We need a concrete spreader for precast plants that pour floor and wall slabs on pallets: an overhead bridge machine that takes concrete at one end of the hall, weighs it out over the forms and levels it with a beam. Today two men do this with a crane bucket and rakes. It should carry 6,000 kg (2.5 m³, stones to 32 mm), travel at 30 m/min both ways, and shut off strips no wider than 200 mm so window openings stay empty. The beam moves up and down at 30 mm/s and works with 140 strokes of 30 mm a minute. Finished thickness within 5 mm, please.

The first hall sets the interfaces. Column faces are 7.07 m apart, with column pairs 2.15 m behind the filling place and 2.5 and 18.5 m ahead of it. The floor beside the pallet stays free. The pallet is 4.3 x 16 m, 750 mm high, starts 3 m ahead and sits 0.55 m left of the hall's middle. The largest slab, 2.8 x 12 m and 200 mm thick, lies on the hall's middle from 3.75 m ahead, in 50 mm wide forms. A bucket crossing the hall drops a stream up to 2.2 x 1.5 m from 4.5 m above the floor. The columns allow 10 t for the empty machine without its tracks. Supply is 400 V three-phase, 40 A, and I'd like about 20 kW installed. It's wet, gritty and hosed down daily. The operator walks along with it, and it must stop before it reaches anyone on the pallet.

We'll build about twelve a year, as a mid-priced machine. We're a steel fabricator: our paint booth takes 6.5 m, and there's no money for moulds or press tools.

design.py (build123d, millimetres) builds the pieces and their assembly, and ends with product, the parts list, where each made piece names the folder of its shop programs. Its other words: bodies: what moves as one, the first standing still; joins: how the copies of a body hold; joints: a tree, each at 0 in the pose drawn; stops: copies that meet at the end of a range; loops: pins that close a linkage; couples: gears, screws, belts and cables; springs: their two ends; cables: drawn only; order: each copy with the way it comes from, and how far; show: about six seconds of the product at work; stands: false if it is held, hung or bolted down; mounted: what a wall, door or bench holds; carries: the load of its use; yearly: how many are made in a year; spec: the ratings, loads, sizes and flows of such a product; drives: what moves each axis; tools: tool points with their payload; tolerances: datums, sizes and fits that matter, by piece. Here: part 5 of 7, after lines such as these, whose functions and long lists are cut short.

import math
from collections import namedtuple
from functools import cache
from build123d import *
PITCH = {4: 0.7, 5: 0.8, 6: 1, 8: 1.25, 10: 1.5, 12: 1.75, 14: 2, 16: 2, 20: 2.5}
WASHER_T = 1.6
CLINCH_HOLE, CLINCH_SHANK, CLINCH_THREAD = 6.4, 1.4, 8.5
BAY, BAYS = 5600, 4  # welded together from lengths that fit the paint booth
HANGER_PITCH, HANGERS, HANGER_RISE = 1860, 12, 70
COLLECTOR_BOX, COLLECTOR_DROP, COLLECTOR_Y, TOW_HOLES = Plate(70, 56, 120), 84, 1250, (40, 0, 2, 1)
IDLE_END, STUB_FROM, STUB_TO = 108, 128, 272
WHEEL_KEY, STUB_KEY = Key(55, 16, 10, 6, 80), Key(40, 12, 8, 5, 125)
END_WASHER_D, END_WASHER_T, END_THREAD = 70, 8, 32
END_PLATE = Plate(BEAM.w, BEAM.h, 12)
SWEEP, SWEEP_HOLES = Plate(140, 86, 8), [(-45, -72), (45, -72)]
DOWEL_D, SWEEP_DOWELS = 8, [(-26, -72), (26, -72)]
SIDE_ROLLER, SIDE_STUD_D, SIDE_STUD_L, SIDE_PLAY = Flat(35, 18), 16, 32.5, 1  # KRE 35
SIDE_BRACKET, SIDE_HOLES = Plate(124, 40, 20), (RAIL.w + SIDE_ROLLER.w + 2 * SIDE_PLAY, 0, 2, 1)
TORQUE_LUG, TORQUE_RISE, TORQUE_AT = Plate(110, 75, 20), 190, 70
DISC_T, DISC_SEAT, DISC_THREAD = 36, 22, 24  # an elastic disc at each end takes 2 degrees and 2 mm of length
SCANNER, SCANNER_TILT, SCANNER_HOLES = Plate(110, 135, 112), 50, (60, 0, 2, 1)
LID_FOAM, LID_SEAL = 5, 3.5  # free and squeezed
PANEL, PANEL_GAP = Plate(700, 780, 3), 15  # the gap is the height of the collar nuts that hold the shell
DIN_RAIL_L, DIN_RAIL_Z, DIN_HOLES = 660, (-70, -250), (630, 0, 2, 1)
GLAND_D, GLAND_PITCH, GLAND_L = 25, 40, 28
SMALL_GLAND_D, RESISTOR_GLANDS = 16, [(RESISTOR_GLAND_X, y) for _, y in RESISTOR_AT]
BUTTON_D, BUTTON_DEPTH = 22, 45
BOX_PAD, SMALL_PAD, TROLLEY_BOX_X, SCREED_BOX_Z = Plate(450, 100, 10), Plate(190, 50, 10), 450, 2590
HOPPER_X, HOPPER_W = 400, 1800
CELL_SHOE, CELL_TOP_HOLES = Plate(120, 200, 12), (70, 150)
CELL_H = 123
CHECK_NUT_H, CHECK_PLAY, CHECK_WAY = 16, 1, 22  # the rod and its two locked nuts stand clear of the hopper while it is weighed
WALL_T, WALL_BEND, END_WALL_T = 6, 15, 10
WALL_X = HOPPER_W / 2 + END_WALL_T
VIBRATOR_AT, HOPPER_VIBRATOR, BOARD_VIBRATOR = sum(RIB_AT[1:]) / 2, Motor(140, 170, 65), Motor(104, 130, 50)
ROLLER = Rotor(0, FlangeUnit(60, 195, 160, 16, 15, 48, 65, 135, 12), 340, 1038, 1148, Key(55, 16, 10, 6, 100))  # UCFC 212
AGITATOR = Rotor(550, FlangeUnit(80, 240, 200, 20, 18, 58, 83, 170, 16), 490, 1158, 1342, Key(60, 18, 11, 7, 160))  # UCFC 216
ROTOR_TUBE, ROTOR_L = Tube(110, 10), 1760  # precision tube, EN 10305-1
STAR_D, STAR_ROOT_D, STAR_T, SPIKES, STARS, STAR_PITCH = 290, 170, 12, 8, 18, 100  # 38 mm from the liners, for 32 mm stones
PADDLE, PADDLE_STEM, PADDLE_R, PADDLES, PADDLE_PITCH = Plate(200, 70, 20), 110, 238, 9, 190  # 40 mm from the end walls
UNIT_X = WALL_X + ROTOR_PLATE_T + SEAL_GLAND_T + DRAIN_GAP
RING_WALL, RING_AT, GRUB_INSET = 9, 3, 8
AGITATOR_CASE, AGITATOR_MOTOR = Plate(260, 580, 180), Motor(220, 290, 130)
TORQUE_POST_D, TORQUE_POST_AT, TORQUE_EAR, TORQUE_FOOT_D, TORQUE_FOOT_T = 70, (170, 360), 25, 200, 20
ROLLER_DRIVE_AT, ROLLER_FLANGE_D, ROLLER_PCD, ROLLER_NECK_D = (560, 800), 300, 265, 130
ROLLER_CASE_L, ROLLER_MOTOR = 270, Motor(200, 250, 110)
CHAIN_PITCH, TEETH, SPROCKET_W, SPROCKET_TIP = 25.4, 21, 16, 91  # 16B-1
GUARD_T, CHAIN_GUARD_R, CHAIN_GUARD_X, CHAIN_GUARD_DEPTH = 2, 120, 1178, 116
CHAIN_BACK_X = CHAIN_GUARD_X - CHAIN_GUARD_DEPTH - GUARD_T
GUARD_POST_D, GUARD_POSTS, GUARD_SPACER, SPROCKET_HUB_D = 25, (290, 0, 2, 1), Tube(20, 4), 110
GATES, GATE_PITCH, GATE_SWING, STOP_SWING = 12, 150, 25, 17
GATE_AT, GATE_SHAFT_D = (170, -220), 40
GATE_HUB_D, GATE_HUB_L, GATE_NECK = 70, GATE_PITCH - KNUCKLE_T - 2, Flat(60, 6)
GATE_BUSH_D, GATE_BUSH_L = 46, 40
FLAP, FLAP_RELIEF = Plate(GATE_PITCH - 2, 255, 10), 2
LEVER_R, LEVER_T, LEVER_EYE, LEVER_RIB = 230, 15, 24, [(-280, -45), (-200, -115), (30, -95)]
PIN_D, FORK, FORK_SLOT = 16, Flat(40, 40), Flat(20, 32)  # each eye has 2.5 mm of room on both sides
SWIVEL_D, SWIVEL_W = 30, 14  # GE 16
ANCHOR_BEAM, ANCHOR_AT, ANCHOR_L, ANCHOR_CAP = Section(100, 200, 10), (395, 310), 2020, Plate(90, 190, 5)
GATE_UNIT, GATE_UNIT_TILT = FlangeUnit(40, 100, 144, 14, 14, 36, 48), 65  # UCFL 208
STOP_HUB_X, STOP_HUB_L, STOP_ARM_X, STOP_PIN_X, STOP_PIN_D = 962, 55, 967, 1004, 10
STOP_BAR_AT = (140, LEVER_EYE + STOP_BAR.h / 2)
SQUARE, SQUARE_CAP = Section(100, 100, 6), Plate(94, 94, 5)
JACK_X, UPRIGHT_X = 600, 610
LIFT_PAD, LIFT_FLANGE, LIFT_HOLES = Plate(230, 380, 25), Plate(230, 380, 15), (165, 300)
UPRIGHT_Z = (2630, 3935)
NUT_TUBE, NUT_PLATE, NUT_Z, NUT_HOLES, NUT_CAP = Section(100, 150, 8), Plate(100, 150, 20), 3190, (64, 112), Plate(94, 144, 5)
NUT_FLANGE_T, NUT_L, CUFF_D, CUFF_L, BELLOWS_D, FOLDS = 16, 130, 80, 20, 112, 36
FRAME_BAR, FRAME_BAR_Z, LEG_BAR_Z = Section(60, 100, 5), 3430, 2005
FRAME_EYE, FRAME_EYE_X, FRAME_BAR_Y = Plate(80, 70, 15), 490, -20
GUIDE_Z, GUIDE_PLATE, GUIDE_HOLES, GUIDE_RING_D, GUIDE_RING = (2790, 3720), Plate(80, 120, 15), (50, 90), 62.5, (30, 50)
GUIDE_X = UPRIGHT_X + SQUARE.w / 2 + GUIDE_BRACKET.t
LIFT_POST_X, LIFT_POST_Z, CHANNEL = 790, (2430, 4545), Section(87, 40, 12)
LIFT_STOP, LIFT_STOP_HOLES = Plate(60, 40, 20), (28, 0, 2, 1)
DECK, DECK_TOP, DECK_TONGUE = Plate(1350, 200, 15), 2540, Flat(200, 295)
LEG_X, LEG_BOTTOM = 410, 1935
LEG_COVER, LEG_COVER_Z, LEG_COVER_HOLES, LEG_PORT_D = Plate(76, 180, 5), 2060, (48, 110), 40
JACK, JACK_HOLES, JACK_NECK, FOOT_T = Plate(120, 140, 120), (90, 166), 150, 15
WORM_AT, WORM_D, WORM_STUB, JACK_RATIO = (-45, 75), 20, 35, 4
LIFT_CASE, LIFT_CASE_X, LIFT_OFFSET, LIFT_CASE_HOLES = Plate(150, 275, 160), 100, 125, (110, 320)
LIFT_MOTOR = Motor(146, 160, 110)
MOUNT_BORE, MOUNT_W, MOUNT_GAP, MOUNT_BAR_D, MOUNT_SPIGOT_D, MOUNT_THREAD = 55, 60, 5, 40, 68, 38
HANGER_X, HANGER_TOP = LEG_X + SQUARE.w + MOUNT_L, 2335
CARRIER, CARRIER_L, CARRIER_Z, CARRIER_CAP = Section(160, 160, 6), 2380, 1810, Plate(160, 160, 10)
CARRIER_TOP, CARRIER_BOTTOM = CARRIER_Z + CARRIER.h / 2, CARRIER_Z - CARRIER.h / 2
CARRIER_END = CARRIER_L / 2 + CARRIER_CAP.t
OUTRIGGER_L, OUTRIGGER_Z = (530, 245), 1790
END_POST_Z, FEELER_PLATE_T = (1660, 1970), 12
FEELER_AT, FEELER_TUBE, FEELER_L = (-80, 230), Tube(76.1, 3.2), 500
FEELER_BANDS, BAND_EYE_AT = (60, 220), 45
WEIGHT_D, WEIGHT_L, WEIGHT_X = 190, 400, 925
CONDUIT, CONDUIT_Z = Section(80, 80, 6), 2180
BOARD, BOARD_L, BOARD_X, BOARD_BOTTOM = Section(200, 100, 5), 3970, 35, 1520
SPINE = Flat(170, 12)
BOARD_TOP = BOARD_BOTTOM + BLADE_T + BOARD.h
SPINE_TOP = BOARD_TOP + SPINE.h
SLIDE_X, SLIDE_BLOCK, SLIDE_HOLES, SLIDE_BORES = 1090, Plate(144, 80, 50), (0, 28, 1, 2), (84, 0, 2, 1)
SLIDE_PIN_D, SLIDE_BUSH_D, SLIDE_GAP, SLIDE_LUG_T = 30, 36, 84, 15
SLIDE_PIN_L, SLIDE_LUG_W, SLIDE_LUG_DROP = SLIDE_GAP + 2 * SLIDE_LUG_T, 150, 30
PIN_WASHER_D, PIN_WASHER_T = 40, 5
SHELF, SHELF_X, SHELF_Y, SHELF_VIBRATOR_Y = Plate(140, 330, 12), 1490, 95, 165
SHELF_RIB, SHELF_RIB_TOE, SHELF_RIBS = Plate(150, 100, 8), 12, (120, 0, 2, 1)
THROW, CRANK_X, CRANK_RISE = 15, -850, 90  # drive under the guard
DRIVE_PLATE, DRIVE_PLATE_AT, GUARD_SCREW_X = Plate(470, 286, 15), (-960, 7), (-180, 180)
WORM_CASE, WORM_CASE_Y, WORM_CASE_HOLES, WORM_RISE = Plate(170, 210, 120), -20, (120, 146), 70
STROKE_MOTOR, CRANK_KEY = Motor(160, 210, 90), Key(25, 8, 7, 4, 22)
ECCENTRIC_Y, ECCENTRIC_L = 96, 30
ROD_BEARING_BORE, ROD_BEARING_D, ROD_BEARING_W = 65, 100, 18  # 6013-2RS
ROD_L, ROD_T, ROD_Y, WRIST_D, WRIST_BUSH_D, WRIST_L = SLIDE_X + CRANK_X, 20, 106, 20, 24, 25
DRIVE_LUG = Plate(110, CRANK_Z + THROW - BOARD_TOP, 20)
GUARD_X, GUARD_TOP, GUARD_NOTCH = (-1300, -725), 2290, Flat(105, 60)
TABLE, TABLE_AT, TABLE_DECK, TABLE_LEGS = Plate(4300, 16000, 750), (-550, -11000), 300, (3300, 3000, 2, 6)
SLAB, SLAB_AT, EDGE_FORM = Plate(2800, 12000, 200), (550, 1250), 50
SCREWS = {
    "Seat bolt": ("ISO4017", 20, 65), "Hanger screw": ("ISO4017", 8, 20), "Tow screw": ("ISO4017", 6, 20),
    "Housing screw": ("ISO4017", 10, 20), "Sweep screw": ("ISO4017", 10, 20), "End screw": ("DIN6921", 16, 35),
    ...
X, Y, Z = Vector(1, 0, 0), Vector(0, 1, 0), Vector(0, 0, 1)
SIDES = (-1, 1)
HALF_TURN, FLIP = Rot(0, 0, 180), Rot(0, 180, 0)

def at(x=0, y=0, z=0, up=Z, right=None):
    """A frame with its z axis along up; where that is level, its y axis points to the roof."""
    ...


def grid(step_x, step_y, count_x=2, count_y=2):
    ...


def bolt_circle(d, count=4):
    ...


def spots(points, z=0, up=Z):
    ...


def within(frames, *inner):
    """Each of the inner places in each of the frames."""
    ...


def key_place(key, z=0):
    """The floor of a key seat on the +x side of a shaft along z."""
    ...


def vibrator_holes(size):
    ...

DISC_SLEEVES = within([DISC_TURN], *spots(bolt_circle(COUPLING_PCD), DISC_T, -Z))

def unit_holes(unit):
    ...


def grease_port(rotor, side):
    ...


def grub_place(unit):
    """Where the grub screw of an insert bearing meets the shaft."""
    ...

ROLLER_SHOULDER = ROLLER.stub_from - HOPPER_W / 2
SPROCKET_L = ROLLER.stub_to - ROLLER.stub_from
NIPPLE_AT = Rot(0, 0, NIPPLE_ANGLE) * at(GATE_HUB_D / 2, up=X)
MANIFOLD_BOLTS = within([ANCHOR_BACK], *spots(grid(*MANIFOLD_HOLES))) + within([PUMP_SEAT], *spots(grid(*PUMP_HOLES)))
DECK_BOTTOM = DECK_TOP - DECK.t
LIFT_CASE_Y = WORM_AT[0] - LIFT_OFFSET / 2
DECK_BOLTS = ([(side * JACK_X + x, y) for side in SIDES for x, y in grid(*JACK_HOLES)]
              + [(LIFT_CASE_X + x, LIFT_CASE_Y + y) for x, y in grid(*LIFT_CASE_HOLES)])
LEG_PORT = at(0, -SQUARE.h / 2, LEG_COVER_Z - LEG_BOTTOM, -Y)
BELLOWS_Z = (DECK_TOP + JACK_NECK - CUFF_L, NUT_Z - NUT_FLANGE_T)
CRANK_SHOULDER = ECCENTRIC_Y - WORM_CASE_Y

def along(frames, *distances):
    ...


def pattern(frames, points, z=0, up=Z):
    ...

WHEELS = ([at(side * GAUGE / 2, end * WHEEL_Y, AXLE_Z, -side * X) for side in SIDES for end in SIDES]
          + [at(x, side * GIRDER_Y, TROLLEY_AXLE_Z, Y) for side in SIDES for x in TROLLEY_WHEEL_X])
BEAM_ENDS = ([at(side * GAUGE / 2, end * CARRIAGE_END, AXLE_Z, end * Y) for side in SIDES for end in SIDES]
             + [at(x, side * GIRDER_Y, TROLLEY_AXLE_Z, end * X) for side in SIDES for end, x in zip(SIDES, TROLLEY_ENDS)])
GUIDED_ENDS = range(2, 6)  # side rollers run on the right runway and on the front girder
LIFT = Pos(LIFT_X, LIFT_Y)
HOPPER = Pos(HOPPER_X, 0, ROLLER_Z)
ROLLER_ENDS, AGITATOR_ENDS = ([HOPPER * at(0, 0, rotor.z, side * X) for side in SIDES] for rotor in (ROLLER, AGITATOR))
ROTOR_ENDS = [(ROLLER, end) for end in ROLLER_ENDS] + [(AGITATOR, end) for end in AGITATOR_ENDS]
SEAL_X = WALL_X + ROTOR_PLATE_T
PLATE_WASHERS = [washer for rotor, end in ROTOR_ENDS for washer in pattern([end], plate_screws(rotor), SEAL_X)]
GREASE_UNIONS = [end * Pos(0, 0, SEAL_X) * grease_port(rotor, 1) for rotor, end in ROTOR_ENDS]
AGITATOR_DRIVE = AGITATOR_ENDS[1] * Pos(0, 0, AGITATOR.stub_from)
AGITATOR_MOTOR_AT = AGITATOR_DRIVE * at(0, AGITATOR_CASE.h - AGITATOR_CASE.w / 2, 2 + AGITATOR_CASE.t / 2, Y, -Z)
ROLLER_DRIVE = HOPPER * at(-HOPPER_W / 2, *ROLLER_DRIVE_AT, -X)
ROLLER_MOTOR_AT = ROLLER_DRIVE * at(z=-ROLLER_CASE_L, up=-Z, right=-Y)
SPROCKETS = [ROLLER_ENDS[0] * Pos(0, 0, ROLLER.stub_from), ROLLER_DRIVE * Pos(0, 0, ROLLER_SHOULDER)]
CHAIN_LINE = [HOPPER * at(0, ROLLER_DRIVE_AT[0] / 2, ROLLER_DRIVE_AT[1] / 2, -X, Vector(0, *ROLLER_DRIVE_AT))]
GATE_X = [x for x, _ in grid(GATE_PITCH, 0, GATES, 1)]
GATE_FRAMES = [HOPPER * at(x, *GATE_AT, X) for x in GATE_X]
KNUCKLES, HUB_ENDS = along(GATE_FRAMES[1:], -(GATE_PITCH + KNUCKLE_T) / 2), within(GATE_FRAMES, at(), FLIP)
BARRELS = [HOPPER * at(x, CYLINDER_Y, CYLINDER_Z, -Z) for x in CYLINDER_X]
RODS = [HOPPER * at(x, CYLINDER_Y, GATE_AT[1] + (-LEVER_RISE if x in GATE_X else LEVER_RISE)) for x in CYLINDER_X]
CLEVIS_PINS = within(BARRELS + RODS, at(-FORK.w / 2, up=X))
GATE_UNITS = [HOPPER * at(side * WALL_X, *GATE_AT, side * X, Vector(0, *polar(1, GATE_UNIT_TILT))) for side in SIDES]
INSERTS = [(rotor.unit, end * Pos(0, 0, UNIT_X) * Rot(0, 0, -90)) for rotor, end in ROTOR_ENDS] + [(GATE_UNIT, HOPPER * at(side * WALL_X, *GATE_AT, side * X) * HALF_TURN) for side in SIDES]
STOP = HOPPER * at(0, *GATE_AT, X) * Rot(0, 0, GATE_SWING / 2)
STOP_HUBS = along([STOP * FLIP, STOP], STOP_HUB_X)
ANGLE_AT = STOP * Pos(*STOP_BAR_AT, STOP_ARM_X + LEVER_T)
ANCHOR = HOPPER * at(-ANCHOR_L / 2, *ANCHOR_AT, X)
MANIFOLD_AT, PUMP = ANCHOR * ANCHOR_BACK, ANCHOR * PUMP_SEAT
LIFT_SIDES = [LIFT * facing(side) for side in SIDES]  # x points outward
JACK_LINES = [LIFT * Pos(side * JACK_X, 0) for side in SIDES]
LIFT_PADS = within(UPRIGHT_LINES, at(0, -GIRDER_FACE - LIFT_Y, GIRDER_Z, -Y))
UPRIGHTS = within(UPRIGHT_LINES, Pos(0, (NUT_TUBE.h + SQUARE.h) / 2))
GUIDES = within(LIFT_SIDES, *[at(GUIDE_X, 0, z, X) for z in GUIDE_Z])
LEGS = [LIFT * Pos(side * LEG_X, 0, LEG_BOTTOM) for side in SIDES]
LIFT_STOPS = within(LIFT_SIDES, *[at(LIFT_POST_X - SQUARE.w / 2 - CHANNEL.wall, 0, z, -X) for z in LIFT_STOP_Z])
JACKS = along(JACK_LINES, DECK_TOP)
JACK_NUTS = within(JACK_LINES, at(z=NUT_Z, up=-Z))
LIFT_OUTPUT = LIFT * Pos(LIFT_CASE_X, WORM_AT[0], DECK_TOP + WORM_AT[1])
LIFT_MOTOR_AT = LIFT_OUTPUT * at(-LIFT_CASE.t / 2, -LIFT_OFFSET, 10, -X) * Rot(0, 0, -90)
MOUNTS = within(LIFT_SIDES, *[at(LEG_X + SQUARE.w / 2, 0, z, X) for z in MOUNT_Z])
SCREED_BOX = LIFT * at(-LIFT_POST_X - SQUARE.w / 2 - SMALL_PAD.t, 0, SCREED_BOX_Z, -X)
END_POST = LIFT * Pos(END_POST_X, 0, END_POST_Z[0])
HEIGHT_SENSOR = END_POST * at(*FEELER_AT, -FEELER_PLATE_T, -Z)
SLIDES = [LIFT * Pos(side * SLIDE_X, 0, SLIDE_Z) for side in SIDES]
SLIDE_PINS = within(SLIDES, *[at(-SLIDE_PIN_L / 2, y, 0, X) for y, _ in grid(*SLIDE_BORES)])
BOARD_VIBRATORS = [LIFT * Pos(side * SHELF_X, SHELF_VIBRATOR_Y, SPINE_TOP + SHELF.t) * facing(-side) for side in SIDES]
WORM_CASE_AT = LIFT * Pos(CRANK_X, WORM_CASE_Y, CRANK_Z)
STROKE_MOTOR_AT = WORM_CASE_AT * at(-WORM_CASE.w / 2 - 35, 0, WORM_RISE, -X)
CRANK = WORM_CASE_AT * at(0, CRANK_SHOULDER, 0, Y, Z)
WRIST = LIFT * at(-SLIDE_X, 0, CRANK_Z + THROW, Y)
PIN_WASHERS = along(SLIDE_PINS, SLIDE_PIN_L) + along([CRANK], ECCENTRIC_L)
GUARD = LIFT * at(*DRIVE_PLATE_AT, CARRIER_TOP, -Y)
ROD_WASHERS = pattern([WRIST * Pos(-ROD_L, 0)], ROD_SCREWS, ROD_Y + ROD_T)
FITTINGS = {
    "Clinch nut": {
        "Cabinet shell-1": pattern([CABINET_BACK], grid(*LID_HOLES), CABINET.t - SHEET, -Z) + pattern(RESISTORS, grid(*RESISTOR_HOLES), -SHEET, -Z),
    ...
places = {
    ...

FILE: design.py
    # Roller and agitator
    "Rotor tube": along([ROLLER_ENDS[1], AGITATOR_ENDS[1]], -ROTOR_L / 2),
    "Roller drive journal": along(ROLLER_ENDS[:1], ROTOR_L / 2),
    "Roller journal": along(ROLLER_ENDS[1:], ROTOR_L / 2),
    "Agitator journal": along(AGITATOR_ENDS[:1], ROTOR_L / 2),
    "Agitator drive journal": along(AGITATOR_ENDS[1:], ROTOR_L / 2),
    "Spike star": [ROLLER_ENDS[1] * Pos(0, 0, x - STAR_T / 2) * Rot(0, 0, k * 120 / SPIKES) for k, (x, _) in enumerate(grid(STAR_PITCH, 0, STARS, 1))],
    "Paddle": [HOPPER * Pos(x, 0, AGITATOR.z) * Rot(k * 120, 0, 0) * Pos(0, 0, -PADDLE.t / 2) for k, (x, _) in enumerate(grid(PADDLE_PITCH, 0, PADDLES, 1))],
    "Roller plate": along(ROLLER_ENDS, WALL_X),
    "Agitator plate": along(AGITATOR_ENDS, WALL_X),
    "Plate washer": PLATE_WASHERS,
    "Plate screw": along(PLATE_WASHERS, WASHER_T),
    "Roller gland": along(ROLLER_ENDS, SEAL_X),
    "Agitator gland": along(AGITATOR_ENDS, SEAL_X),
    "Roller seal": along(ROLLER_ENDS, SEAL_X),
    "Agitator seal": along(AGITATOR_ENDS, SEAL_X),
    "Grease union": GREASE_UNIONS,
    "Purge plug": [end * Pos(0, 0, SEAL_X) * grease_port(rotor, -1) for rotor, end in ROTOR_ENDS],
    "Roller bearing": along(ROLLER_ENDS, UNIT_X),
    "Agitator bearing": along(AGITATOR_ENDS, UNIT_X),
    "Roller insert": [insert for _, insert in INSERTS[:2]],
    "Agitator insert": [insert for _, insert in INSERTS[2:4]],
    "Grub screw": [insert * grub_place(unit) * Pos(0, 0, SCREWS["Grub screw"][2]) for unit, insert in INSERTS],
    "Roller bearing bolt": pattern(ROLLER_ENDS, unit_holes(ROLLER.unit), UNIT_X + ROLLER.unit.pilot_l + ROLLER.unit.flange),
    "Agitator bearing bolt": pattern(AGITATOR_ENDS, unit_holes(AGITATOR.unit), UNIT_X + AGITATOR.unit.pilot_l + AGITATOR.unit.flange),
    "Agitator key": [AGITATOR_ENDS[1] * key_place(AGITATOR.key, (AGITATOR.stub_from + AGITATOR.stub_to) / 2)],
    "Agitator gear case": [AGITATOR_DRIVE],
    "Agitator hollow shaft": [AGITATOR_DRIVE],
    "Agitator motor": [AGITATOR_MOTOR_AT],
    "Agitator fan cowl": along([AGITATOR_MOTOR_AT], AGITATOR_MOTOR.length),
    "Torque post": pattern(AGITATOR_ENDS[1:], [TORQUE_POST_AT], WALL_X),
    "Torque post foot": pattern(AGITATOR_ENDS[1:], [TORQUE_POST_AT], WALL_X),
    "Torque post bolt": pattern([AGITATOR_DRIVE], [TORQUE_POST_AT], 2 + TORQUE_EAR),
    "Roller gear case": [ROLLER_DRIVE],
    "Roller gear shaft": [ROLLER_DRIVE],
    "Roller motor": [ROLLER_MOTOR_AT],
    "Roller fan cowl": along([ROLLER_MOTOR_AT], ROLLER_MOTOR.length),
    "Flange bolt": pattern([ROLLER_DRIVE], bolt_circle(ROLLER_PCD), END_WALL_T),
    "Sprocket key": within(SPROCKETS, key_place(ROLLER.key, SPROCKET_L / 2)),
    "Sprocket": SPROCKETS,
    "Chain": along(CHAIN_LINE, ROLLER.stub_from + SPROCKET_L / 2),
    "Chain guard plate": along(CHAIN_LINE, CHAIN_GUARD_X),
    "Chain guard rim": within(along(CHAIN_LINE, CHAIN_GUARD_X - CHAIN_GUARD_DEPTH), at(), HALF_TURN),
    "Chain guard back": along(CHAIN_LINE, CHAIN_BACK_X),
    "Guard spacer": pattern(CHAIN_LINE, grid(*GUARD_POSTS), CHAIN_BACK_X + GUARD_T),
    "Guard post": pattern(CHAIN_LINE, grid(*GUARD_POSTS), WALL_X),
    "Chain guard screw": pattern(CHAIN_LINE, grid(*GUARD_POSTS), CHAIN_GUARD_X + GUARD_T),
    # Gates
    "Gate shaft": [STOP],
    "Gate bearing": GATE_UNITS,
    "Gate insert": [insert for _, insert in INSERTS[4:]],
    "Gate bearing bolt": pattern(GATE_UNITS, grid(GATE_UNIT.pitch, 0, 2, 1), GATE_UNIT.flange),
    "Gate bearing nut": pattern(GATE_UNITS, grid(GATE_UNIT.pitch, 0, 2, 1), -END_WALL_T, -Z),
    "Gate knuckle": KNUCKLES,
    "Knuckle bush": KNUCKLES,
    "Thrust washer": [HOPPER * at(side * HOPPER_W / 2, *GATE_AT, -side * X) for side in SIDES],
    "Gate hub": GATE_FRAMES,
    "Gate bush": along(HUB_ENDS, GATE_HUB_L / 2 - GATE_BUSH_L),
    "V ring": along(HUB_ENDS, GATE_HUB_L / 2 - GATE_NECK.h),
    "Grease nipple": within(GATE_FRAMES, NIPPLE_AT),
    "Gate flap": [HOPPER * Pos(x, GATE_AT[0] - (GATE_HUB_D + FLAP.h) / 2, GATE_AT[1] - FLAP.t / 2) for x in GATE_X],
    "Gate lever": along(GATE_FRAMES, -LEVER_T / 2),
    "Anchor beam": [ANCHOR],
    "Anchor beam cap": within([ANCHOR], FLIP, Pos(0, 0, ANCHOR_L)),
    "Cylinder lug": within(BARRELS, at(-LEVER_T / 2, up=X)),
    "Swivel bearing": within(BARRELS + RODS, at(-SWIVEL_W / 2, up=X)),
    "Cylinder barrel": BARRELS[:GATES],
    "Cylinder rod": RODS[:GATES],
    "Stop cylinder barrel": BARRELS[GATES:],
    "Stop cylinder rod": RODS[GATES:],
    "Clevis pin": CLEVIS_PINS,
    "Pin clip": within(along(CLEVIS_PINS, FORK.w + 0.2), Rot(0, 0, 90)),
    "Stop hub": STOP_HUBS,
    "Stop pin": within(STOP_HUBS, at(0, GATE_HUB_D / 2, STOP_PIN_X - STOP_HUB_X, -Y)),
    "Stop arm": along([STOP], -STOP_ARM_X - LEVER_T, STOP_ARM_X),
    "Stop bar": pattern([STOP], [STOP_BAR_AT], -STOP_ARM_X),
    "Angle sensor": [ANGLE_AT],
    "Valve bank": [MANIFOLD_AT],
    "Grease pump": [PUMP],
    "Manifold bolt": along(within([ANCHOR], *MANIFOLD_BOLTS), 10),
    # Screed lift
    "Lift pad": LIFT_PADS,
    "Lift flange": along(LIFT_PADS, LIFT_PAD.t),
    "Lift bolt": pattern(LIFT_PADS, grid(*LIFT_HOLES), LIFT_PAD.t + LIFT_FLANGE.t),
    "Upright": along(UPRIGHTS, UPRIGHT_Z[0]),
    "Nut tube": within(LIFT_SIDES, Pos(JACK_X, 0, NUT_Z + NUT_PLATE.t)),
    "Nut plate": along(JACK_LINES, NUT_Z),
    "Nut tube cap": along(JACK_LINES, UPRIGHT_Z[1]),
    "Frame bar": [LIFT * at(NUT_TUBE.w / 2 - JACK_X, FRAME_BAR_Y, FRAME_BAR_Z, X)],
    "Frame eye": [LIFT * at(side * FRAME_EYE_X, FRAME_BAR_Y + FRAME_EYE.t / 2, FRAME_BAR_Z + (FRAME_BAR.h + FRAME_EYE.h) / 2, -Y) for side in SIDES],
    "Guide bracket": [LIFT * at(side * GUIDE_X, 0, z, -side * X, Y) for side in SIDES for z in GUIDE_Z],
    "Guide stud": GUIDES,
    "Guide roller": GUIDES,
    "Guide screw": pattern(GUIDES, grid(*GUIDE_HOLES), GUIDE_PLATE.t),
    "Lift post": within(LIFT_SIDES, Pos(LIFT_POST_X, 0, LIFT_POST_Z[0])),
    "Guide channel": within(LIFT_SIDES, at(LIFT_POST_X - SQUARE.w / 2, 0, DECK_TOP, Z, Y)),
    "Lift stop": LIFT_STOPS,
    "Lift stop screw": pattern(LIFT_STOPS, grid(*LIFT_STOP_HOLES), LIFT_STOP.t),
    "Lift cheek": within(LIFT_SIDES, at(0, SQUARE.h / 2, DECK_BOTTOM, Y)),
    "Lift deck": along([LIFT], DECK_BOTTOM),
    "Lift leg": LEGS,
    "Leg cover": within(LEGS, LEG_PORT),
    "Leg cover screw": pattern(within(LEGS, LEG_PORT), grid(*LEG_COVER_HOLES), LEG_COVER.t),
    "Leg bar": [LIFT * at(SQUARE.w / 2 - LEG_X, 0, LEG_BAR_Z, X)],
    "Tube cap": (along(UPRIGHTS, UPRIGHT_Z[1]) + within(LIFT_SIDES, at(LIFT_POST_X, 0, LIFT_POST_Z[1])) + within(LIFT_SIDES, at(LEG_X, 0, LEG_BOTTOM, -Z))
                 + within(LIFT_SIDES, at(HANGER_X, 0, HANGER_TOP)) + [LIFT * at(CARRIER_END + OUTRIGGER_L[1], 0, OUTRIGGER_Z, X)]),
    "Jack housing": JACKS,
    "Jack worm": [jack * at(0, *WORM_AT, -side * X, Y) for jack, side in zip(JACKS, SIDES)],
    "Jack spindle": JACKS,
    "Jack nut": JACK_NUTS,
    "Jack nut screw": pattern(JACK_NUTS, grid(*NUT_HOLES), NUT_FLANGE_T),
    "Bellows": along(JACK_LINES, BELLOWS_Z[0]),
    "Lift gear case": [LIFT * Pos(LIFT_CASE_X, LIFT_CASE_Y, DECK_TOP)],
    "Lift gear shaft": [LIFT_OUTPUT * at(up=X)],
    "Lift motor": [LIFT_MOTOR_AT],
    "Lift brake": along([LIFT_MOTOR_AT], LIFT_MOTOR.length),
    "Lift encoder": along([LIFT_MOTOR_AT], LIFT_MOTOR.length + LIFT_MOTOR.cowl),
    "Long line shaft": [LIFT_OUTPUT * at(-LIFT_CASE.t / 2 - 5, 0, 0, -X, Y)],
    "Short line shaft": [LIFT_OUTPUT * at(LIFT_CASE.t / 2 + 5, 0, 0, X, Y)],
    "Deck bolt": pattern([LIFT], DECK_BOLTS, DECK_TOP + FOOT_T),
    "Screed box pad": along([SCREED_BOX], -SMALL_PAD.t),
    "Screed box": [SCREED_BOX],
    # Screed
    "Rubber mount": MOUNTS,
    "Mount boss": along(MOUNTS, MOUNT_GAP),
    "Mount bar": along(MOUNTS, -SQUARE.w),
    "Mount screw": along(MOUNTS, MOUNT_W + 2 * MOUNT_GAP),
    "Screed hanger": within(LIFT_SIDES, Pos(HANGER_X, 0, CARRIER_TOP)),
    "Carrier": [LIFT * at(-CARRIER_L / 2, 0, CARRIER_Z, X)],
    "Carrier cap": within(LIFT_SIDES, at(CARRIER_L / 2, 0, CARRIER_Z, X)),
    "Long outrigger": [LIFT * at(-CARRIER_END, 0, OUTRIGGER_Z, -X)],
    "Short outrigger": [LIFT * at(CARRIER_END, 0, OUTRIGGER_Z, X)],
    "End post": [END_POST],
    "End post cap": along([END_POST], END_POST_Z[1] - END_POST_Z[0]),
    "Feeler plate": along([END_POST], -FEELER_PLATE_T),

    "Feeler tube": pattern([END_POST], [FEELER_AT]),
    "Tube plug": pattern([END_POST], [FEELER_AT], FEELER_L),
    "Tube band": along(pattern([END_POST], [FEELER_AT]), *FEELER_BANDS),
    "Height sensor": [HEIGHT_SENSOR],
    "Counterweight": [LIFT * Pos(WEIGHT_X, 0, CARRIER_TOP)],
    "Conduit": [LIFT * at(-HANGER_X - SQUARE.w / 2, 0, CONDUIT_Z, -X)],
    "Slide lug": within(SLIDES, *[at(side * SLIDE_GAP / 2, 0, 0, side * X) for side in SIDES]),
    "Slide cover": within(SLIDES, *[at(0, side * SLIDE_LUG_W / 2, 0, side * Y) for side in SIDES]),
    "Slide pin": SLIDE_PINS,
    "Pin washer": PIN_WASHERS,
    "Pin screw": along(PIN_WASHERS, PIN_WASHER_T),
    "Slide block": within(SLIDES, at(up=-Y)),
    "Slide bush": along(SLIDE_PINS, (SLIDE_PIN_L - SLIDE_BLOCK.t) / 2),
    "Slide bolt": pattern(SLIDES, grid(*SLIDE_HOLES), SLIDE_BLOCK.h / 2),
    "Board tube": [LIFT * at(BOARD_X - BOARD_L / 2, 0, BOARD_TOP - BOARD.h / 2, X)],
    "Board cap": [LIFT * at(BOARD_X + side * BOARD_L / 2, 0, BOARD_TOP - BOARD.h / 2, side * X) for side in SIDES],
    "Blade": [LIFT * at(BOARD_X - BOARD_L / 2, 0, BOARD_BOTTOM, X)],
    "Board spine": [LIFT * Pos(BOARD_X, 0, BOARD_TOP)],
    "Vibrator shelf": [LIFT * Pos(side * SHELF_X, SHELF_Y, SPINE_TOP) for side in SIDES],
    "Shelf rib": [LIFT * at(side * SHELF_X + x - SHELF_RIB.t / 2, BOARD.w / 2, SPINE_TOP, X) for side in SIDES for x, _ in grid(*SHELF_RIBS)],
    "Board vibrator": BOARD_VIBRATORS,
    "Shelf bolt": pattern(BOARD_VIBRATORS, vibrator_holes(BOARD_VIBRATOR), 10),
    "Drive lug": along([WRIST], SPINE.w / 2),
    "Drive plate": [LIFT * Pos(*DRIVE_PLATE_AT, CARRIER_TOP)],
    "Stroke gear case": [WORM_CASE_AT],
    "Stroke gear shaft": along([CRANK], -CRANK_SHOULDER),
    "Stroke motor": [STROKE_MOTOR_AT],
    "Stroke fan cowl": along([STROKE_MOTOR_AT], STROKE_MOTOR.length),
    "Worm case bolt": pattern([WORM_CASE_AT], grid(*WORM_CASE_HOLES), 12 - CRANK_RISE),
    "Crank key": [CRANK * key_place(CRANK_KEY, ECCENTRIC_L / 2)],
    "Eccentric": [CRANK],
    "Rod bearing inner": [CRANK * Pos(THROW, 0, ECCENTRIC_L - ROD_BEARING_W)],
    "Rod bearing outer": [CRANK * Pos(THROW, 0, ECCENTRIC_L - ROD_BEARING_W)],
    "Connecting rod": [WRIST * Pos(-ROD_L, 0, ROD_Y)],
    "Rod screw": along(ROD_WASHERS, WASHER_T),
    "Wrist bush": along([WRIST], ROD_Y),
    "Wrist screw": along([WRIST], SPINE.w / 2 + DRIVE_LUG.t),
    "Guard wall": [LIFT * at(GUARD_X[1], DRIVE_PLATE_AT[1], CARRIER_TOP + DRIVE_PLATE.t, -X)],
    "Guard hood": [GUARD],
    "Guard cheek": along([GUARD], DRIVE_PLATE.h / 2, -DRIVE_PLATE.h / 2 - GUARD_T),
    "Guard screw": [GUARD * at(x, DRIVE_PLATE.t / 2, side * (DRIVE_PLATE.h / 2 + GUARD_T), side * Z) for side in SIDES for x in GUARD_SCREW_X],
    # What it works on
    "Casting table": [at(*TABLE_AT)],
    "Concrete slab": [at(*TABLE_AT) * Pos(*SLAB_AT, TABLE.t)],
}

# ================================================================ Pieces
S355, S235, WEAR, C45, CRMO = "structural steel S355", "mild steel S235", "wear steel 450 HB", "steel C45", "alloy steel 42CrMo4"
DC01, DX51 = "steel DC01", "galvanised steel DX51D"
YELLOW, AMBER, OCHRE, BLUE, RED = "#e3be12 paint", "#f0a400 paint", "#b98d1c paint", "#1f4078 paint", "#c23a1c paint"
GREY, PALE, MOTOR_BLUE, ZINC, BLACK = "#7d8384 paint", "#d5d7d9 paint", "#1b4a66 paint", "zinc steel", "blackened steel"


def made(material, finish, names):
    return {name: {"folder": name.lower().replace(" ", "_"), "material": material, "finish": finish} for name in names.split(", ")}


def bought(what, finish, grams, threads=(), **more):
    return {"bought": what, "finish": finish, "grams": grams, **({"threads": threads} if threads else {}), **more}


def thread(frames, d, length, pitch=None, male=False):
    """A thread along the z axis of each frame."""
    return [{"male": male, "d": d, "pitch": pitch or PITCH[d], "from": list(frame.position), "to": list((frame * Pos(0, 0, length)).position)} for frame in frames]


def screw(standard, d, length):
    if standard != "DIN6921":
        return {"bought": f"{standard} M{d}x{length}"}
    return {"bought": f"ribbed flange bolt DIN 6921 M{d} x {length}, grade 8.8", "material": "bolt steel 23MnB4", "finish": ZINC, "threads": thread([at(up=-Z)], d, length, male=True)}


CONDUCTOR_SET = "enclosed conductor rail 5-pole 63 A with hangers, and collector trolley with a sprung towing link"
WHEEL_BEARING = "sealed spherical roller bearing BS2-2210-2RS 50 x 90 x 28"
ROD_BEARING = "sealed ball bearing 6013-2RS 65 x 100 x 18"
TRAVEL_UNIT = "parallel-shaft geared motor 400 V 1.5 kW, ratio 37:1, spring brake 20 N m, absolute encoder"
AGITATOR_UNIT = "helical-bevel geared motor 400 V 4 kW, ratio 72:1"
ROLLER_UNIT = "helical geared motor 400 V 3 kW, ratio 36:1"
LIFT_UNIT = "parallel-shaft geared motor 400 V 2.2 kW 2-pole, ratio 2.8:1, spring brake 10 N m, absolute encoder"
STROKE_UNIT = "worm geared motor 400 V 1.1 kW, ratio 10:1"
JACK_UNIT = "screw jack 25 kN, worm gearbox 4:1 with self-locking lead screw Tr 40 x 7 and flange nut"
CYLINDER = "hydraulic cylinder 40/22 x 100, 160 bar, with wiper and screwed, adjustable fork"
STOP_CYLINDER = "hydraulic cylinder 40/22 x 70, 160 bar, with 30 mm stop tube, wiper and screwed, adjustable fork"
GUIDE_UNIT = "combined roller bearing 4.454 on flange plate, axial roller set by an eccentric"
PANEL_THREAD = thread([at(up=-Z)], BUTTON_D, 16, 1.5, True)

pieces = {
    **made(S355, BLUE, "Anchor plate, Bracket arm, Bracket cap, Bracket seat, Seat packer, Seat washer"),
    **made(S355, AMBER, "Sole plate, Bottom flange, Diaphragm, Runway web, Top flange, End stop, Stop rib"),
    **made(S235, AMBER, "Conductor bracket"),
    **made(S355, "steel", "Runway rail, Trolley rail"),
    **made(S355, YELLOW, "Wheel box, Bearing housing, End plate, Rail sweep, Side roller bracket, Torque lug, Shaft flange, Cross shaft, Carriage beam, Joint pad, "
                         "Joint flange, Front girder, Rear girder, Hanger post, Post cap, Post foot, Trolley beam, Trolley nose, Cross beam, Cross plate, Lifting eye, "
                         "Cell pad, Cell shoe, Check block, Pack arm, Hopper wall, Left end wall, Right end wall, Wall rib, Collar bearer, "
                         "Collar bar, Hatch frame, Cleaning hatch, Vibrator pad, Roller plate, Agitator plate, Torque post, Gate hub, Gate lever, "
                         "Anchor beam, Cylinder lug, Lift pad, Lift flange, Upright, Nut tube, Nut plate, Frame bar, Lift post, Guide channel, "
                         "Lift cheek, Lift deck, Lift leg, Leg bar, Screed hanger, Carrier, Carrier cap, Long outrigger, Short outrigger, End post, "
                         "Slide lug, Slide block, Board tube, Drive lug, Drive plate, Connecting rod, Check post, Gate knuckle, Torque post foot, "
                         "Mount boss, Mount bar, Rail sole, Check lug, Guide bracket, Frame eye, Vibrator beam, Funnel plate, Funnel wing, "
                         "Funnel rim, Funnel edge tube, Buffer pad"),
    **made(S235, YELLOW, "Tow arm, Limit flag, Lift flag, Sensor pad, Cabinet bar, Arm stool, Stool plate, Arm flange, Desk arm, Desk collar, Box pad, "
                         "Collar cap, Edge tube cap, Hatch hook, Hatch switch pad, Grate tab, Gate seal bar, Anchor beam cap, "
                         "Grate bar, Grate rod, Hatch handle, Lip bar, Tie bar, Lamp bracket, "
                         "Chain guard plate, Chain guard rim, Guard post, Nut tube cap, Tube cap, Screed box pad, End post cap, Feeler plate, "
                         "Feeler tube, Counterweight, Conduit, Board cap, Guard hood, Guard cheek, Obstacle sensor lug, Grate ledge, "
                         "Chain guard back, Guard spacer, Slide cover, Guard wall, Leg cover, Chain trough, Trough end, Tow bracket"),
    **made(S355, RED, "Stop hub, Stop arm, Stop bar"),
    **made(S355, "#cf6a14 paint", "Board spine, Vibrator shelf, Shelf rib"),
    **made(S355, "steel", "Rotor tube, Roller journal, Roller drive journal, Agitator journal, Agitator drive journal"),
    **made(WEAR, "steel", "Spike star, Paddle, Liner"),
    **made(WEAR, YELLOW, "Gate flap, Blade"),
    **made(CRMO, "steel", "Wheel"),
    **made(C45, "steel", "Idle axle, Drive axle, Through axle, Wheel spacer, Coupling hub, Slide pin, Eccentric"),
    **made(C45, "chrome", "Gate shaft"),
    **made(S235, ZINC, "End washer, Pin washer, Roller gland, Agitator gland"),
    **made(DX51, ZINC, "Front duct, Side duct, Riser duct, Mounting panel"),
    **made(DC01, PALE, "Cabinet shell, Cabinet side, Cabinet lid, Desk shell, Desk side, Desk floor"),
    **made(S235, PALE, "Terminal bar"),
    **made(S355, ZINC, "Lift stop"),
    **made("foam", "black rubber", "Lid gasket, Hatch gasket"),  # closed-cell EPDM
    **made("rubber NR", "black rubber", "Sealing lip"),
    **made("acetal (POM)", "black plastic", "Rail scraper, Thrust washer"),
    **{name: screw(*sizes) for name, sizes in SCREWS.items()},
    "Check nut": bought("flange nut DIN 6923 M16", ZINC, 45, thread([at()], 16, CHECK_NUT_H)),
    "Check screw nut": {"bought": "ISO4035 M16"},
    "Side roller nut": {"bought": f"ISO4035 M{SIDE_STUD_D}x1.5"},
    "Side roller washer": {"bought": f"ISO7089 M{SIDE_STUD_D}"},
    "Sweep dowel": {"bought": f"ISO2338 {DOWEL_D}x{END_PLATE.t + SWEEP.t}"},
    "Gate bearing nut": {"bought": f"ISO7040 M{GATE_UNIT.hole}"},
    "Clinch nut": bought("blind self-clinching nut M5", ZINC, 2, thread([at(z=-CLINCH_SHANK)], 5, CLINCH_THREAD)),
    "Earth boss": bought("weld-on earth stud M8 with cable lug", ZINC, 65, material=S235),
    "Cable saddle": bought("weld-on cable saddle 50 x 25 with ties", YELLOW, 60, material=S235),
    "Plate washer": {"bought": "ISO7089 M8"},
    "Hatch washer": {"bought": "ISO7089 M10"},
    "Lid spacer": bought(f"spacer ring 5.3 x 10 x {LID_SEAL}", ZINC, 2),
    "Wide washer": bought("wide washer ISO 7093 6.4 x 18 x 1.6", ZINC, 3),
    "Pin clip": {"bought": "DIN6799 12"},
    "Stop pin": {"bought": f"ISO2338 {STOP_PIN_D}x{GATE_HUB_D}"},
    **{name: {"bought": f"parallel key DIN 6885 A {key.w} x {key.h} x {key.length}", "material": C45, "finish": "steel"} for name, key in
       (("Wheel key", WHEEL_KEY), ("Stub key", STUB_KEY), ("Agitator key", AGITATOR.key), ("Sprocket key", ROLLER.key), ("Crank key", CRANK_KEY))},
    "Conductor rail": bought(CONDUCTOR_SET, "grey plastic", 42000, thread([at(0, HANGER_RISE, z, -Y) for z, _ in grid(HANGER_PITCH, 0, HANGERS, 1)], 8, 20)),
    "Collector": bought(CONDUCTOR_SET, "black plastic", 900, thread(pattern([at(0, -COLLECTOR_DROP, COLLECTOR_BOX.t / 2, -Z)], grid(*TOW_HOLES)), 6, 16)),
    "Limit switch": bought("inductive limit switch 40 x 40 x 120, 24 V, range 20 mm", "#3f8f7a plastic", 250),
    "Wheel bearing inner": bought(WHEEL_BEARING, "steel", 420),
    "Wheel bearing outer": bought(WHEEL_BEARING, "steel", 280),
    "Side roller stud": bought("eccentric cam follower KRE 35 PP", "steel", 110, thread([at(z=-SIDE_STUD_L)], SIDE_STUD_D, SIDE_STUD_L - SIDE_BRACKET.t, 1.5, True)),
    "Side roller": bought("eccentric cam follower KRE 35 PP", "steel", 60),
    "Buffer": bought("crane buffer 100 x 80 with M12 stud", "black rubber", 900, thread([at(up=-Z)], 12, 16, male=True)),
    "Coupling disc": bought("elastic coupling disc 160 x 36 with bonded steel sleeves, 600 N m", "black rubber", 1600, thread(DISC_SLEEVES, 12, DISC_THREAD)),
    "Torque bush": bought("rubber-metal bush 16 x 40 x 32/38, radial 3 kN/mm", BLACK, 150),
    "Travel gear case": bought(TRAVEL_UNIT, GREY, 24000, thread([at(0, TORQUE_RISE, TORQUE_AT - STUB_FROM)], 16, END_THREAD)),
    "Travel hollow shaft": bought(TRAVEL_UNIT, "steel", 5000),
    "Travel motor": bought(TRAVEL_UNIT, GREY, 18000),
    "Travel brake": bought(TRAVEL_UNIT, "#9c988c paint", 5000),
    "Travel encoder": bought(TRAVEL_UNIT, "black plastic", 400),
    "Inverter": bought("frequency inverter 400 V 4 kW with safe torque off, braking chopper and brake output", "dark grey plastic", 2600),
    "DIN rail": bought(f"top-hat rail EN 60715 35 x 7.5 x {DIN_RAIL_L}", ZINC, 230),
    "Main switch": bought("main switch with circuit breaker 400 V 40 A, 4-pole, clips on top-hat rail", "white plastic", 600),
    "Inverter breaker": bought("circuit breaker 400 V 32 A, 3-pole, clips on top-hat rail", "white plastic", 400),
    "Isolator": bought("isolating switch 400 V 63 A, 4-pole, for a 22 mm hole", "grey plastic", 450, PANEL_THREAD),
    "Isolator handle": bought("rotary handle for 22 mm neck, takes a padlock", "red plastic", 70, thread([at()], BUTTON_D, 16, 1.5)),
    "Angle sensor": bought("inclination sensor 30 x 60 x 20, 24 V, 4 to 20 mA", "yellow plastic", 50),
    "Hatch switch": bought("coded magnetic safety switch 24 V, two channels, IP69K", "red plastic", 70),
    "Hatch magnet": bought("coded magnet 88 x 25 x 13", "red plastic", 45),
    "Power supply": bought("power supply 400 V to 24 V 40 A with input fuses and four fused outputs, clips on top-hat rail", "aluminium", 1500),
    "PLC": bought("PLC 24 V with 32 inputs, 32 outputs, analogue and encoder inputs and fieldbus, clips on top-hat rail", "dark grey plastic", 1200),
    "Safety relay": bought("configurable safety relay 24 V with six two-channel inputs and four safe outputs 6 A, clips on top-hat rail", "yellow plastic", 350),
    "Weighing module": bought("weighing module 24 V for four load cells, clips on top-hat rail", "grey plastic", 300),
    "Terminal strip": bought("terminal strip 18-way 400 V 57 A with earth terminals, clips on top-hat rail", "grey plastic", 400),
    "Feeder strip": bought("terminal strip 18-way 400 V 24 A with earth terminals, clips on top-hat rail", "grey plastic", 180),
    "Control strip": bought("double-deck terminal strip 32-way 24 V with screen clamps, clips on top-hat rail", "grey plastic", 220),
    "Braking resistor": bought("braking resistor 100 ohm 200 W, 6 kW for 1 s, IP65, with thermal switch", "aluminium", 600),
    "Cabinet nut": bought("collar nut DIN 6331 M10", ZINC, 22, thread([at()], 10, PANEL_GAP)),
    "Hinge pin half": bought("weld-on hinge half 14 x 40 with pin", PALE, 65, material=S235),
    "Hinge socket half": bought("weld-on hinge half 14 x 40 with socket", PALE, 40, material=S235),
    "Energy chain end": bought("end link with strain relief of energy chain 130 x 26, radius 175, 1.9 m long", "black plastic", 300),
    "Motor starter": bought("contactor with circuit breaker 400 V, coil 24 V, clips on top-hat rail", "white plastic", 800),
    "Cable gland": bought("cable gland M25 x 1.5", "grey plastic", 25, thread([at(up=-Z)], GLAND_D, 11, 1.5, True)),
    "Grommet": bought("rubber grommet for a 40 mm hole in a 6 mm wall", "black rubber", 12, material="rubber EPDM"),
    "Tube plug": bought("rubber plug with cable grommet for tube 76.1", "black rubber", 40, material="rubber EPDM"),
    "Hand hole plug": bought("rubber blanking plug for a 100 mm hole", "grey rubber", 45, material="rubber EPDM"),
    "Filter fan": bought("filter fan 24 V 40 W, 230 m3/h, IP55", "grey plastic", 1500),
    "Outlet filter": bought("outlet grille with filter mat, IP55", "grey plastic", 400),
    "Obstacle sensor": bought("safety laser scanner 24 V, PL d, protective field 9 m over 190 degrees", "yellow plastic", 1200, thread(spots(grid(*SCANNER_HOLES)), 5, 10)),
    "Desk terminals": bought("terminal block 24-way 24 V", "grey plastic", 250),
    "Gland nut": bought("lock nut M25 x 1.5", "grey plastic", 5, thread([at()], GLAND_D, 5, 1.5)),
    "Small gland": bought("cable gland M16 x 1.5", "grey plastic", 10, thread([at(up=-Z)], SMALL_GLAND_D, 11, 1.5, True)),
    "Small gland nut": bought("lock nut M16 x 1.5", "grey plastic", 2, thread([at()], SMALL_GLAND_D, 5, 1.5)),
    "Display": bought("touch panel 7 inch 24 V", "black plastic", 800),
    "Push button": bought("push button 22 mm 24 V", "green plastic", 50, PANEL_THREAD),
    "Joystick": bought("joystick switch 22 mm 24 V, four ways", "black plastic", 120, PANEL_THREAD),
    "Stop button": bought("emergency stop button 22 mm 24 V, two break contacts", "red plastic", 90, PANEL_THREAD),
    "Button nut": bought("ring nut M22 x 1.5", "black plastic", 3, thread([at()], BUTTON_D, 6, 1.5)),
    "Load cell": bought("load cell 5 t in its mount with lift-off guard", "stainless steel", 9500, thread(spots(grid(*CELL_TOP_HOLES), CELL_H, -Z), 12, 16)),
    "Power pack": bought("hydraulic power pack 400 V 4 kW, 160 bar, 50 l tank, with 6 l accumulator and its safety block: "
                         "charging valve that unloads the pump, relief valve and monitored dump valve, open without current", GREY, 150000),
    "Junction box": bought("terminal box 400 x 200 x 120 IP66 with glands, and a wall between power and signals", PALE, 6200),
    "Screed box": bought("terminal box 140 x 80 x 70 IP66 with glands", PALE, 900),
    "Hopper vibrator": bought("vibrator motor 400 V 0.3 kW 4-pole, 3 kN", RED, 15000),  # 24 Hz: the empty hopper's walls ring at 50
    "Board vibrator": bought("vibrator motor 400 V 0.18 kW 2-pole, 1.5 kN", RED, 7000),
    "Luminaire": bought("damp-proof fluorescent lamp 230 V 58 W IP66", "white plastic", 3200),
    "Roller seal": bought("double lip shaft seal 60 x 80 x 16", "black rubber", 35, material="TPU"),
    "Agitator seal": bought("double lip shaft seal 80 x 100 x 16", "black rubber", 45, material="TPU"),
    "Grease union": bought("grease line union M8", "brass", 12, thread([at(up=-Z)], 8, 8, male=True)),
    "Roller bearing": bought("piloted flange bearing unit UCFC 212", RED, 3400),
    "Roller insert": bought("piloted flange bearing unit UCFC 212", "steel", 1500, thread([grub_place(ROLLER.unit)], 10, RING_WALL)),
    "Agitator bearing": bought("piloted flange bearing unit UCFC 216", RED, 6200),
    "Agitator insert": bought("piloted flange bearing unit UCFC 216", "steel", 2800, thread([grub_place(AGITATOR.unit)], 10, RING_WALL)),
    "Gate bearing": bought("flange bearing unit UCFL 208", RED, 1000),
    "Gate insert": bought("flange bearing unit UCFL 208", "steel", 600, thread([grub_place(GATE_UNIT)], 10, RING_WALL)),
    "Agitator gear case": bought(AGITATOR_UNIT, OCHRE, 78000),
    "Agitator hollow shaft": bought(AGITATOR_UNIT, "steel", 9000),
    "Agitator motor": bought(AGITATOR_UNIT, OCHRE, 36000),
    "Agitator fan cowl": bought(AGITATOR_UNIT, OCHRE, 2000),
    "Roller gear case": bought(ROLLER_UNIT, OCHRE, 48000, thread(spots(bolt_circle(ROLLER_PCD), up=-Z), 12, 20)),
    "Roller gear shaft": bought(ROLLER_UNIT, "steel", 7000, thread([at(z=ROLLER_SHOULDER + SPROCKET_L - 1, up=-Z)], 16, END_THREAD)),
    "Roller motor": bought(ROLLER_UNIT, OCHRE, 27000),
    "Roller fan cowl": bought(ROLLER_UNIT, OCHRE, 1500),
    "Sprocket": bought(f"sprocket 16B-1, {TEETH} teeth, hub 110 long, bore 55 with keyway", BLACK, 7700),
    "Chain": bought("roller chain 16B-1, 98 links", BLACK, 6700),
    "Gate bush": bought("sintered bronze bush 40 x 46 x 40", "bronze", 110, material="sintered bronze"),
    "Knuckle bush": bought("wrapped bronze bush 40 x 44 x 15", "bronze", 34),
    "Swivel bearing": bought("sealed spherical plain bearing GE 16, 16 x 30 x 14, maintenance-free", "steel", 40),
    "V ring": bought("V-ring seal V-60A", "black rubber", 6, material="rubber NBR"),
    "Grease nipple": bought("grease nipple DIN 71412 A M6", ZINC, 3, thread([at(up=-Z)], 6, 5.5, male=True)),
    "Gate seal": bought("P-section gate seal, hollow bead 34, stem 10, cut to length and punched", "black rubber", 2400, material="rubber NR"),
    "Slide bush": bought("sintered bronze bush 30 x 36 x 50", "bronze", 105, material="sintered bronze"),
    "Wrist bush": bought("sintered bronze bush 20 x 24 x 20", "bronze", 19, material="sintered bronze"),
    "Cylinder barrel": bought(CYLINDER, "dark grey paint", 2900),
    "Cylinder rod": bought(CYLINDER, "chrome", 1300),
    "Stop cylinder barrel": bought(STOP_CYLINDER, "dark grey paint", 3100),
    "Stop cylinder rod": bought(STOP_CYLINDER, "chrome", 1300),
    "Clevis pin": bought("clevis pin 16 x 45 with groove", ZINC, 82),
    "Valve bank": bought("manifold with bus node, 13 closed-centre 4/3 solenoid valves size 6 with two coils 24 V 8 W and manual overrides, 12 reducing valves 10 bar, "
                         "a load-holding valve, and an emergency hand pump behind the inlet's check valve", "steel", 58000),
    "Grease pump": bought("grease pump 24 V with reservoir and four outlets", "dark grey plastic", 4500),
    "Guide stud": bought(GUIDE_UNIT, BLACK, 1100),
    "Guide roller": bought(GUIDE_UNIT, "steel", 250),
    "Jack housing": bought(JACK_UNIT, YELLOW, 9000),
    "Jack worm": bought(JACK_UNIT, "steel", 700),
    "Jack spindle": bought(JACK_UNIT, "steel", 12000),
    "Jack nut": bought(JACK_UNIT, "bronze", 3400),
    "Bellows": bought("rubber bellows 66 x 112, 36 folds, 200 to 1350 long, cuffs 80, with zip and two hose clips", "black rubber", 970, material="rubber CR"),
    "Tube band": bought("worm-drive hose clip 60-80 with cable eye", BLACK, 35),
    "Lift gear case": bought(LIFT_UNIT, "#1c2c38 paint", 14000),
    "Lift gear shaft": bought(LIFT_UNIT, "steel", 1000),
    "Lift motor": bought(LIFT_UNIT, MOTOR_BLUE, 15000),
    "Lift brake": bought(LIFT_UNIT, "#c9c9a8 paint", 3500),
    "Lift encoder": bought(LIFT_UNIT, "black plastic", 400),
    "Long line shaft": bought("connecting shaft 550 long with two elastic clamp couplings, bore 20", BLACK, 2300),
    "Short line shaft": bought("connecting shaft 350 long with two elastic clamp couplings, bore 20", BLACK, 1900),
    "Rubber mount": bought("rubber-metal bush 20 x 55 x 60/70, radial 3 kN/mm", BLACK, 520),
    "Height sensor": bought("ultrasonic distance sensor M30 x 1.5, 24 V", "stainless steel", 200, thread([at(up=-Z)], 30, 80, 1.5, True)),
    "Stroke gear case": bought(STROKE_UNIT, MOTOR_BLUE, 8000),
    "Stroke gear shaft": bought(STROKE_UNIT, "steel", 3000, thread([at(z=CRANK_SHOULDER + ECCENTRIC_L - 1, up=-Z)], 10, 20)),
    "Stroke motor": bought(STROKE_UNIT, MOTOR_BLUE, 13000),
    "Stroke fan cowl": bought(STROKE_UNIT, MOTOR_BLUE, 800),
    "Rod bearing inner": bought(ROD_BEARING, "steel", 250),
    "Rod bearing outer": bought(ROD_BEARING, "steel", 190),
    "Wrist screw": bought("shoulder screw ISO 7379 20 x 25 M16", BLACK, 165, thread([at(up=-Z)], 16, 22, male=True)),
    "Casting table": {"bought": "casting table with edge forms", "finish": BLACK, "grams": 11_000_000, "prop": True},
    "Concrete slab": {"bought": "fresh concrete", "material": "concrete", "finish": "#7b6e48 paint", "grams": 16_000_000, "prop": True},
}

# ================================================================ Order of assembly, and the joins made on the way (welds are MAG)
joins = []


def each(name, *numbers):
    """The copies of a piece: all, or those numbered."""
    return [f"{name}-{k}" for k in numbers or range(1, len(places[name]) + 1)]


def share(name, k, of):
    """The copies that belong to the k-th of so many like sub-assemblies."""
    count = len(places[name]) // of
    return each(name)[k * count:(k + 1) * count]


def every(names):
    return [copy for name in names.split(", ") for copy in each(name)]


def place(copy):
    name, _, number = copy.rpartition("-")
    return places[name][int(number) - 1]


def heading(frame, way=Z):
    return [round(v, 6) + 0.0 for v in (frame * Pos(way)).position - frame.position]


def nearest(copies, name):
    return [min(each(name), key=lambda other: (place(other).position - place(copy).position).length) for copy in copies]


def join(copies, others, how):
    """Joins two lists in step; the shorter one is spread over the longer."""
    count = max(len(copies), len(others))
    joins.extend([copies[k * len(copies) // count], others[k * len(others) // count], how] for k in range(count))


def put(copies, way=Z, travel=100, **held):
    """Steps that bring each copy from that way in its own frame; held: weld=, press= and so on, with the copies it is joined to."""
    copies = every(copies) if isinstance(copies, str) else copies
    for how, others in held.items():
        join(copies, every(others) if isinstance(others, str) else others, how)
    ways = {}
    for copy in copies:
        ways.setdefault((copy.rpartition("-")[0], *heading(place(copy), way)), []).append(copy)
    return [{"put": alike, "from": direction, "travel": travel} for (_, *direction), alike in ways.items()]


def put_round(copies, *path):
    """A step whose way in goes round a corner; path: its moves, from the place outward."""
    return [{"put": copies, "path": [list(move) for move in path]}]


def put_unit(names, k=1, way=Z, travel=200):
    """The parts of one bought unit go in together."""
    copies = [f"{name}-{k}" for name in names.split(", ")]
    return [{"put": copies, "from": heading(place(copies[0]), way), "travel": travel}]


def group(name, first, steps, *path):
    """A sub-assembly that is built aside on its first copies; path: its moves, from its place outward."""
    return [{"group": name, "steps": ([{"put": first}] if first else []) + steps}, {"put": ["@" + name], **({"path": [list(move) for move in path]} if path else {})}]


def named_in(steps):
    return [copy for step in steps for copy in (named_in(step["steps"]) if "group" in step else step["put"]) if copy[0] != "@"]


def chained(lists):
    return [item for items in lists for item in items]


def fittings(name, *hosts):
    """Steps that weld or press those fittings to these copies."""
    owners = [host for host, frames in FITTINGS[name].items() for _ in frames]
    how = "press" if name == "Clinch nut" else "weld"
    return chained(put([copy for copy, owner in zip(each(name), owners) if owner == host], Z, 30, **{how: [host]}) for host in hosts)


def wide_washers(screws):
    return put(nearest(screws, "Wide washer")) + put(screws)


def runway_bay(k):
    floor, webs, top, rail = (share(name, k, 2 * BAYS) for name in ("Bottom flange", "Runway web", "Top flange", "Runway rail"))
    diaphragms = [copy for copy in each("Diaphragm") if nearest([copy], "Bottom flange") == floor]
    if k % BAYS:
        for name in ("Bottom flange", "Runway web", "Top flange", "Runway rail"):
            join(share(name, k, 2 * BAYS), share(name, k - 1, 2 * BAYS), "weld")
    for web in webs:
        join([web], diaphragms, "weld")
    steps = put(diaphragms, Y, weld=floor) + put(webs, weld=floor) + put(top, weld=webs) + put(rail, Y, weld=top)
    return group(f"runway bay {k + 1}", floor, steps, Z * 1000)


def runway(k):
    soles, stops, brackets = share("Sole plate", k, 2), share("End stop", k, 2), each("Conductor bracket") + each("Limit flag", 1, 2) if k else []
    steps = chained(runway_bay(BAYS * k + bay) for bay in range(BAYS))
    steps += put(soles, -Z, weld=nearest(soles, "Bottom flange")) + put(stops + brackets, Y, weld=nearest(stops + brackets, "Top flange"))
    steps += put(share("Stop rib", k, 2), Y, 300, weld=stops)
    join(share("Stop rib", k, 2), each("Runway rail", BAYS * k + 1, BAYS * k + BAYS), "weld")
    return group(("left runway", "right runway")[k], None, steps, Z * 500)


AXLES = ["Drive axle-1", "Idle axle-1", "Drive axle-2", "Idle axle-2", "Idle axle-3", "Drive axle-3", "Idle axle-4", "Through axle-1"]


def wheel_set(k):
    """The wheel comes up through the slot and the axle from the side; bearings and housings follow from both sides."""
    mine = lambda name: share(name, k, 8)
    join(mine("Wheel bearing inner"), [AXLES[k]], "press")
    return (put(mine("Wheel"), -Y, 300)
            + group(f"axle {k + 1}", [AXLES[k]], put(mine("Wheel key")), heading(WHEELS[k], -400 * Z))
            + put(mine("Wheel spacer"), Z, 250)
            + chained(put_unit("Wheel bearing inner, Wheel bearing outer", 2 * k + side, Z, 250) for side in (1, 2))
            + put(mine("Bearing housing"), Z, 250) + put(mine("Housing screw")) + rail_sweep(k) + put(mine("Sweep screw") + mine("Buffer")))


def rail_sweep(end):
    plate = each("Rail sweep", end + 1)
    if end not in GUIDED_ENDS:
        return put(plate)
    k = GUIDED_ENDS.index(end)
    mine = lambda name: share(name, k, len(GUIDED_ENDS))
    steps = put(mine("Side roller bracket"), Y, weld=plate) + chained(put_unit("Side roller stud, Side roller", 2 * k + roller) for roller in (1, 2))
    steps += put(mine("Side roller washer") + mine("Side roller nut") + mine("Rail scraper")) + wide_washers(mine("Scraper screw"))
    return group(f"side guide {k + 1}", plate, steps, heading(BEAM_ENDS[end], 200 * Z)) + put(mine("Sweep dowel"), press=each("End plate", end + 1))


def shaft_end(k):
    """The key carries the torque; the screw only holds the hub against its shoulder."""
    return put(each("End washer", k) + each("End screw", k))


def travel_drive(k):
    return (put(each("Torque bush", k), -Z, 50, press=each("Torque lug", k))
            + put(each("Stub key", k)) + put_unit("Travel gear case, Travel hollow shaft, Travel motor, Travel brake, Travel encoder", k)
            + put(each("Torque bolt", k)) + shaft_end(k))


def sensor_screws(k):
    return each("Sensor screw", 2 * k - 1, 2 * k)


def limit_switches(*numbers):
    return chained(put(each("Limit switch", k) + sensor_screws(k)) for k in numbers)


def chain_end(k):
    return put(share("Energy chain end", k, 2) + share("Chain end screw", k, 2))


def end_carriage(k):
    beam, boxes = share("Carriage beam", k, 2), share("Wheel box", k, 4)
    steps = put(boxes, Y, 300, weld=beam) + put(share("End plate", k, 4), weld=boxes) + put(each("Joint pad", k + 1, k + 3), -Z, weld=beam)
    steps += put(share("Buffer pad", k, 4), weld=share("End plate", k, 4)) + put(each("Torque lug", k + 1), Y, weld=boxes[:1])
    if k:
        steps += put("Tow arm", X, weld=beam) + put(each("Sensor pad", 1, 2), weld=beam) + limit_switches(1, 2)
    steps += wheel_set(2 * k) + wheel_set(2 * k + 1)
    return group(("left carriage", "right carriage")[k], beam, steps, Z * 20, X * -400 * SIDES[k], Z * 600)
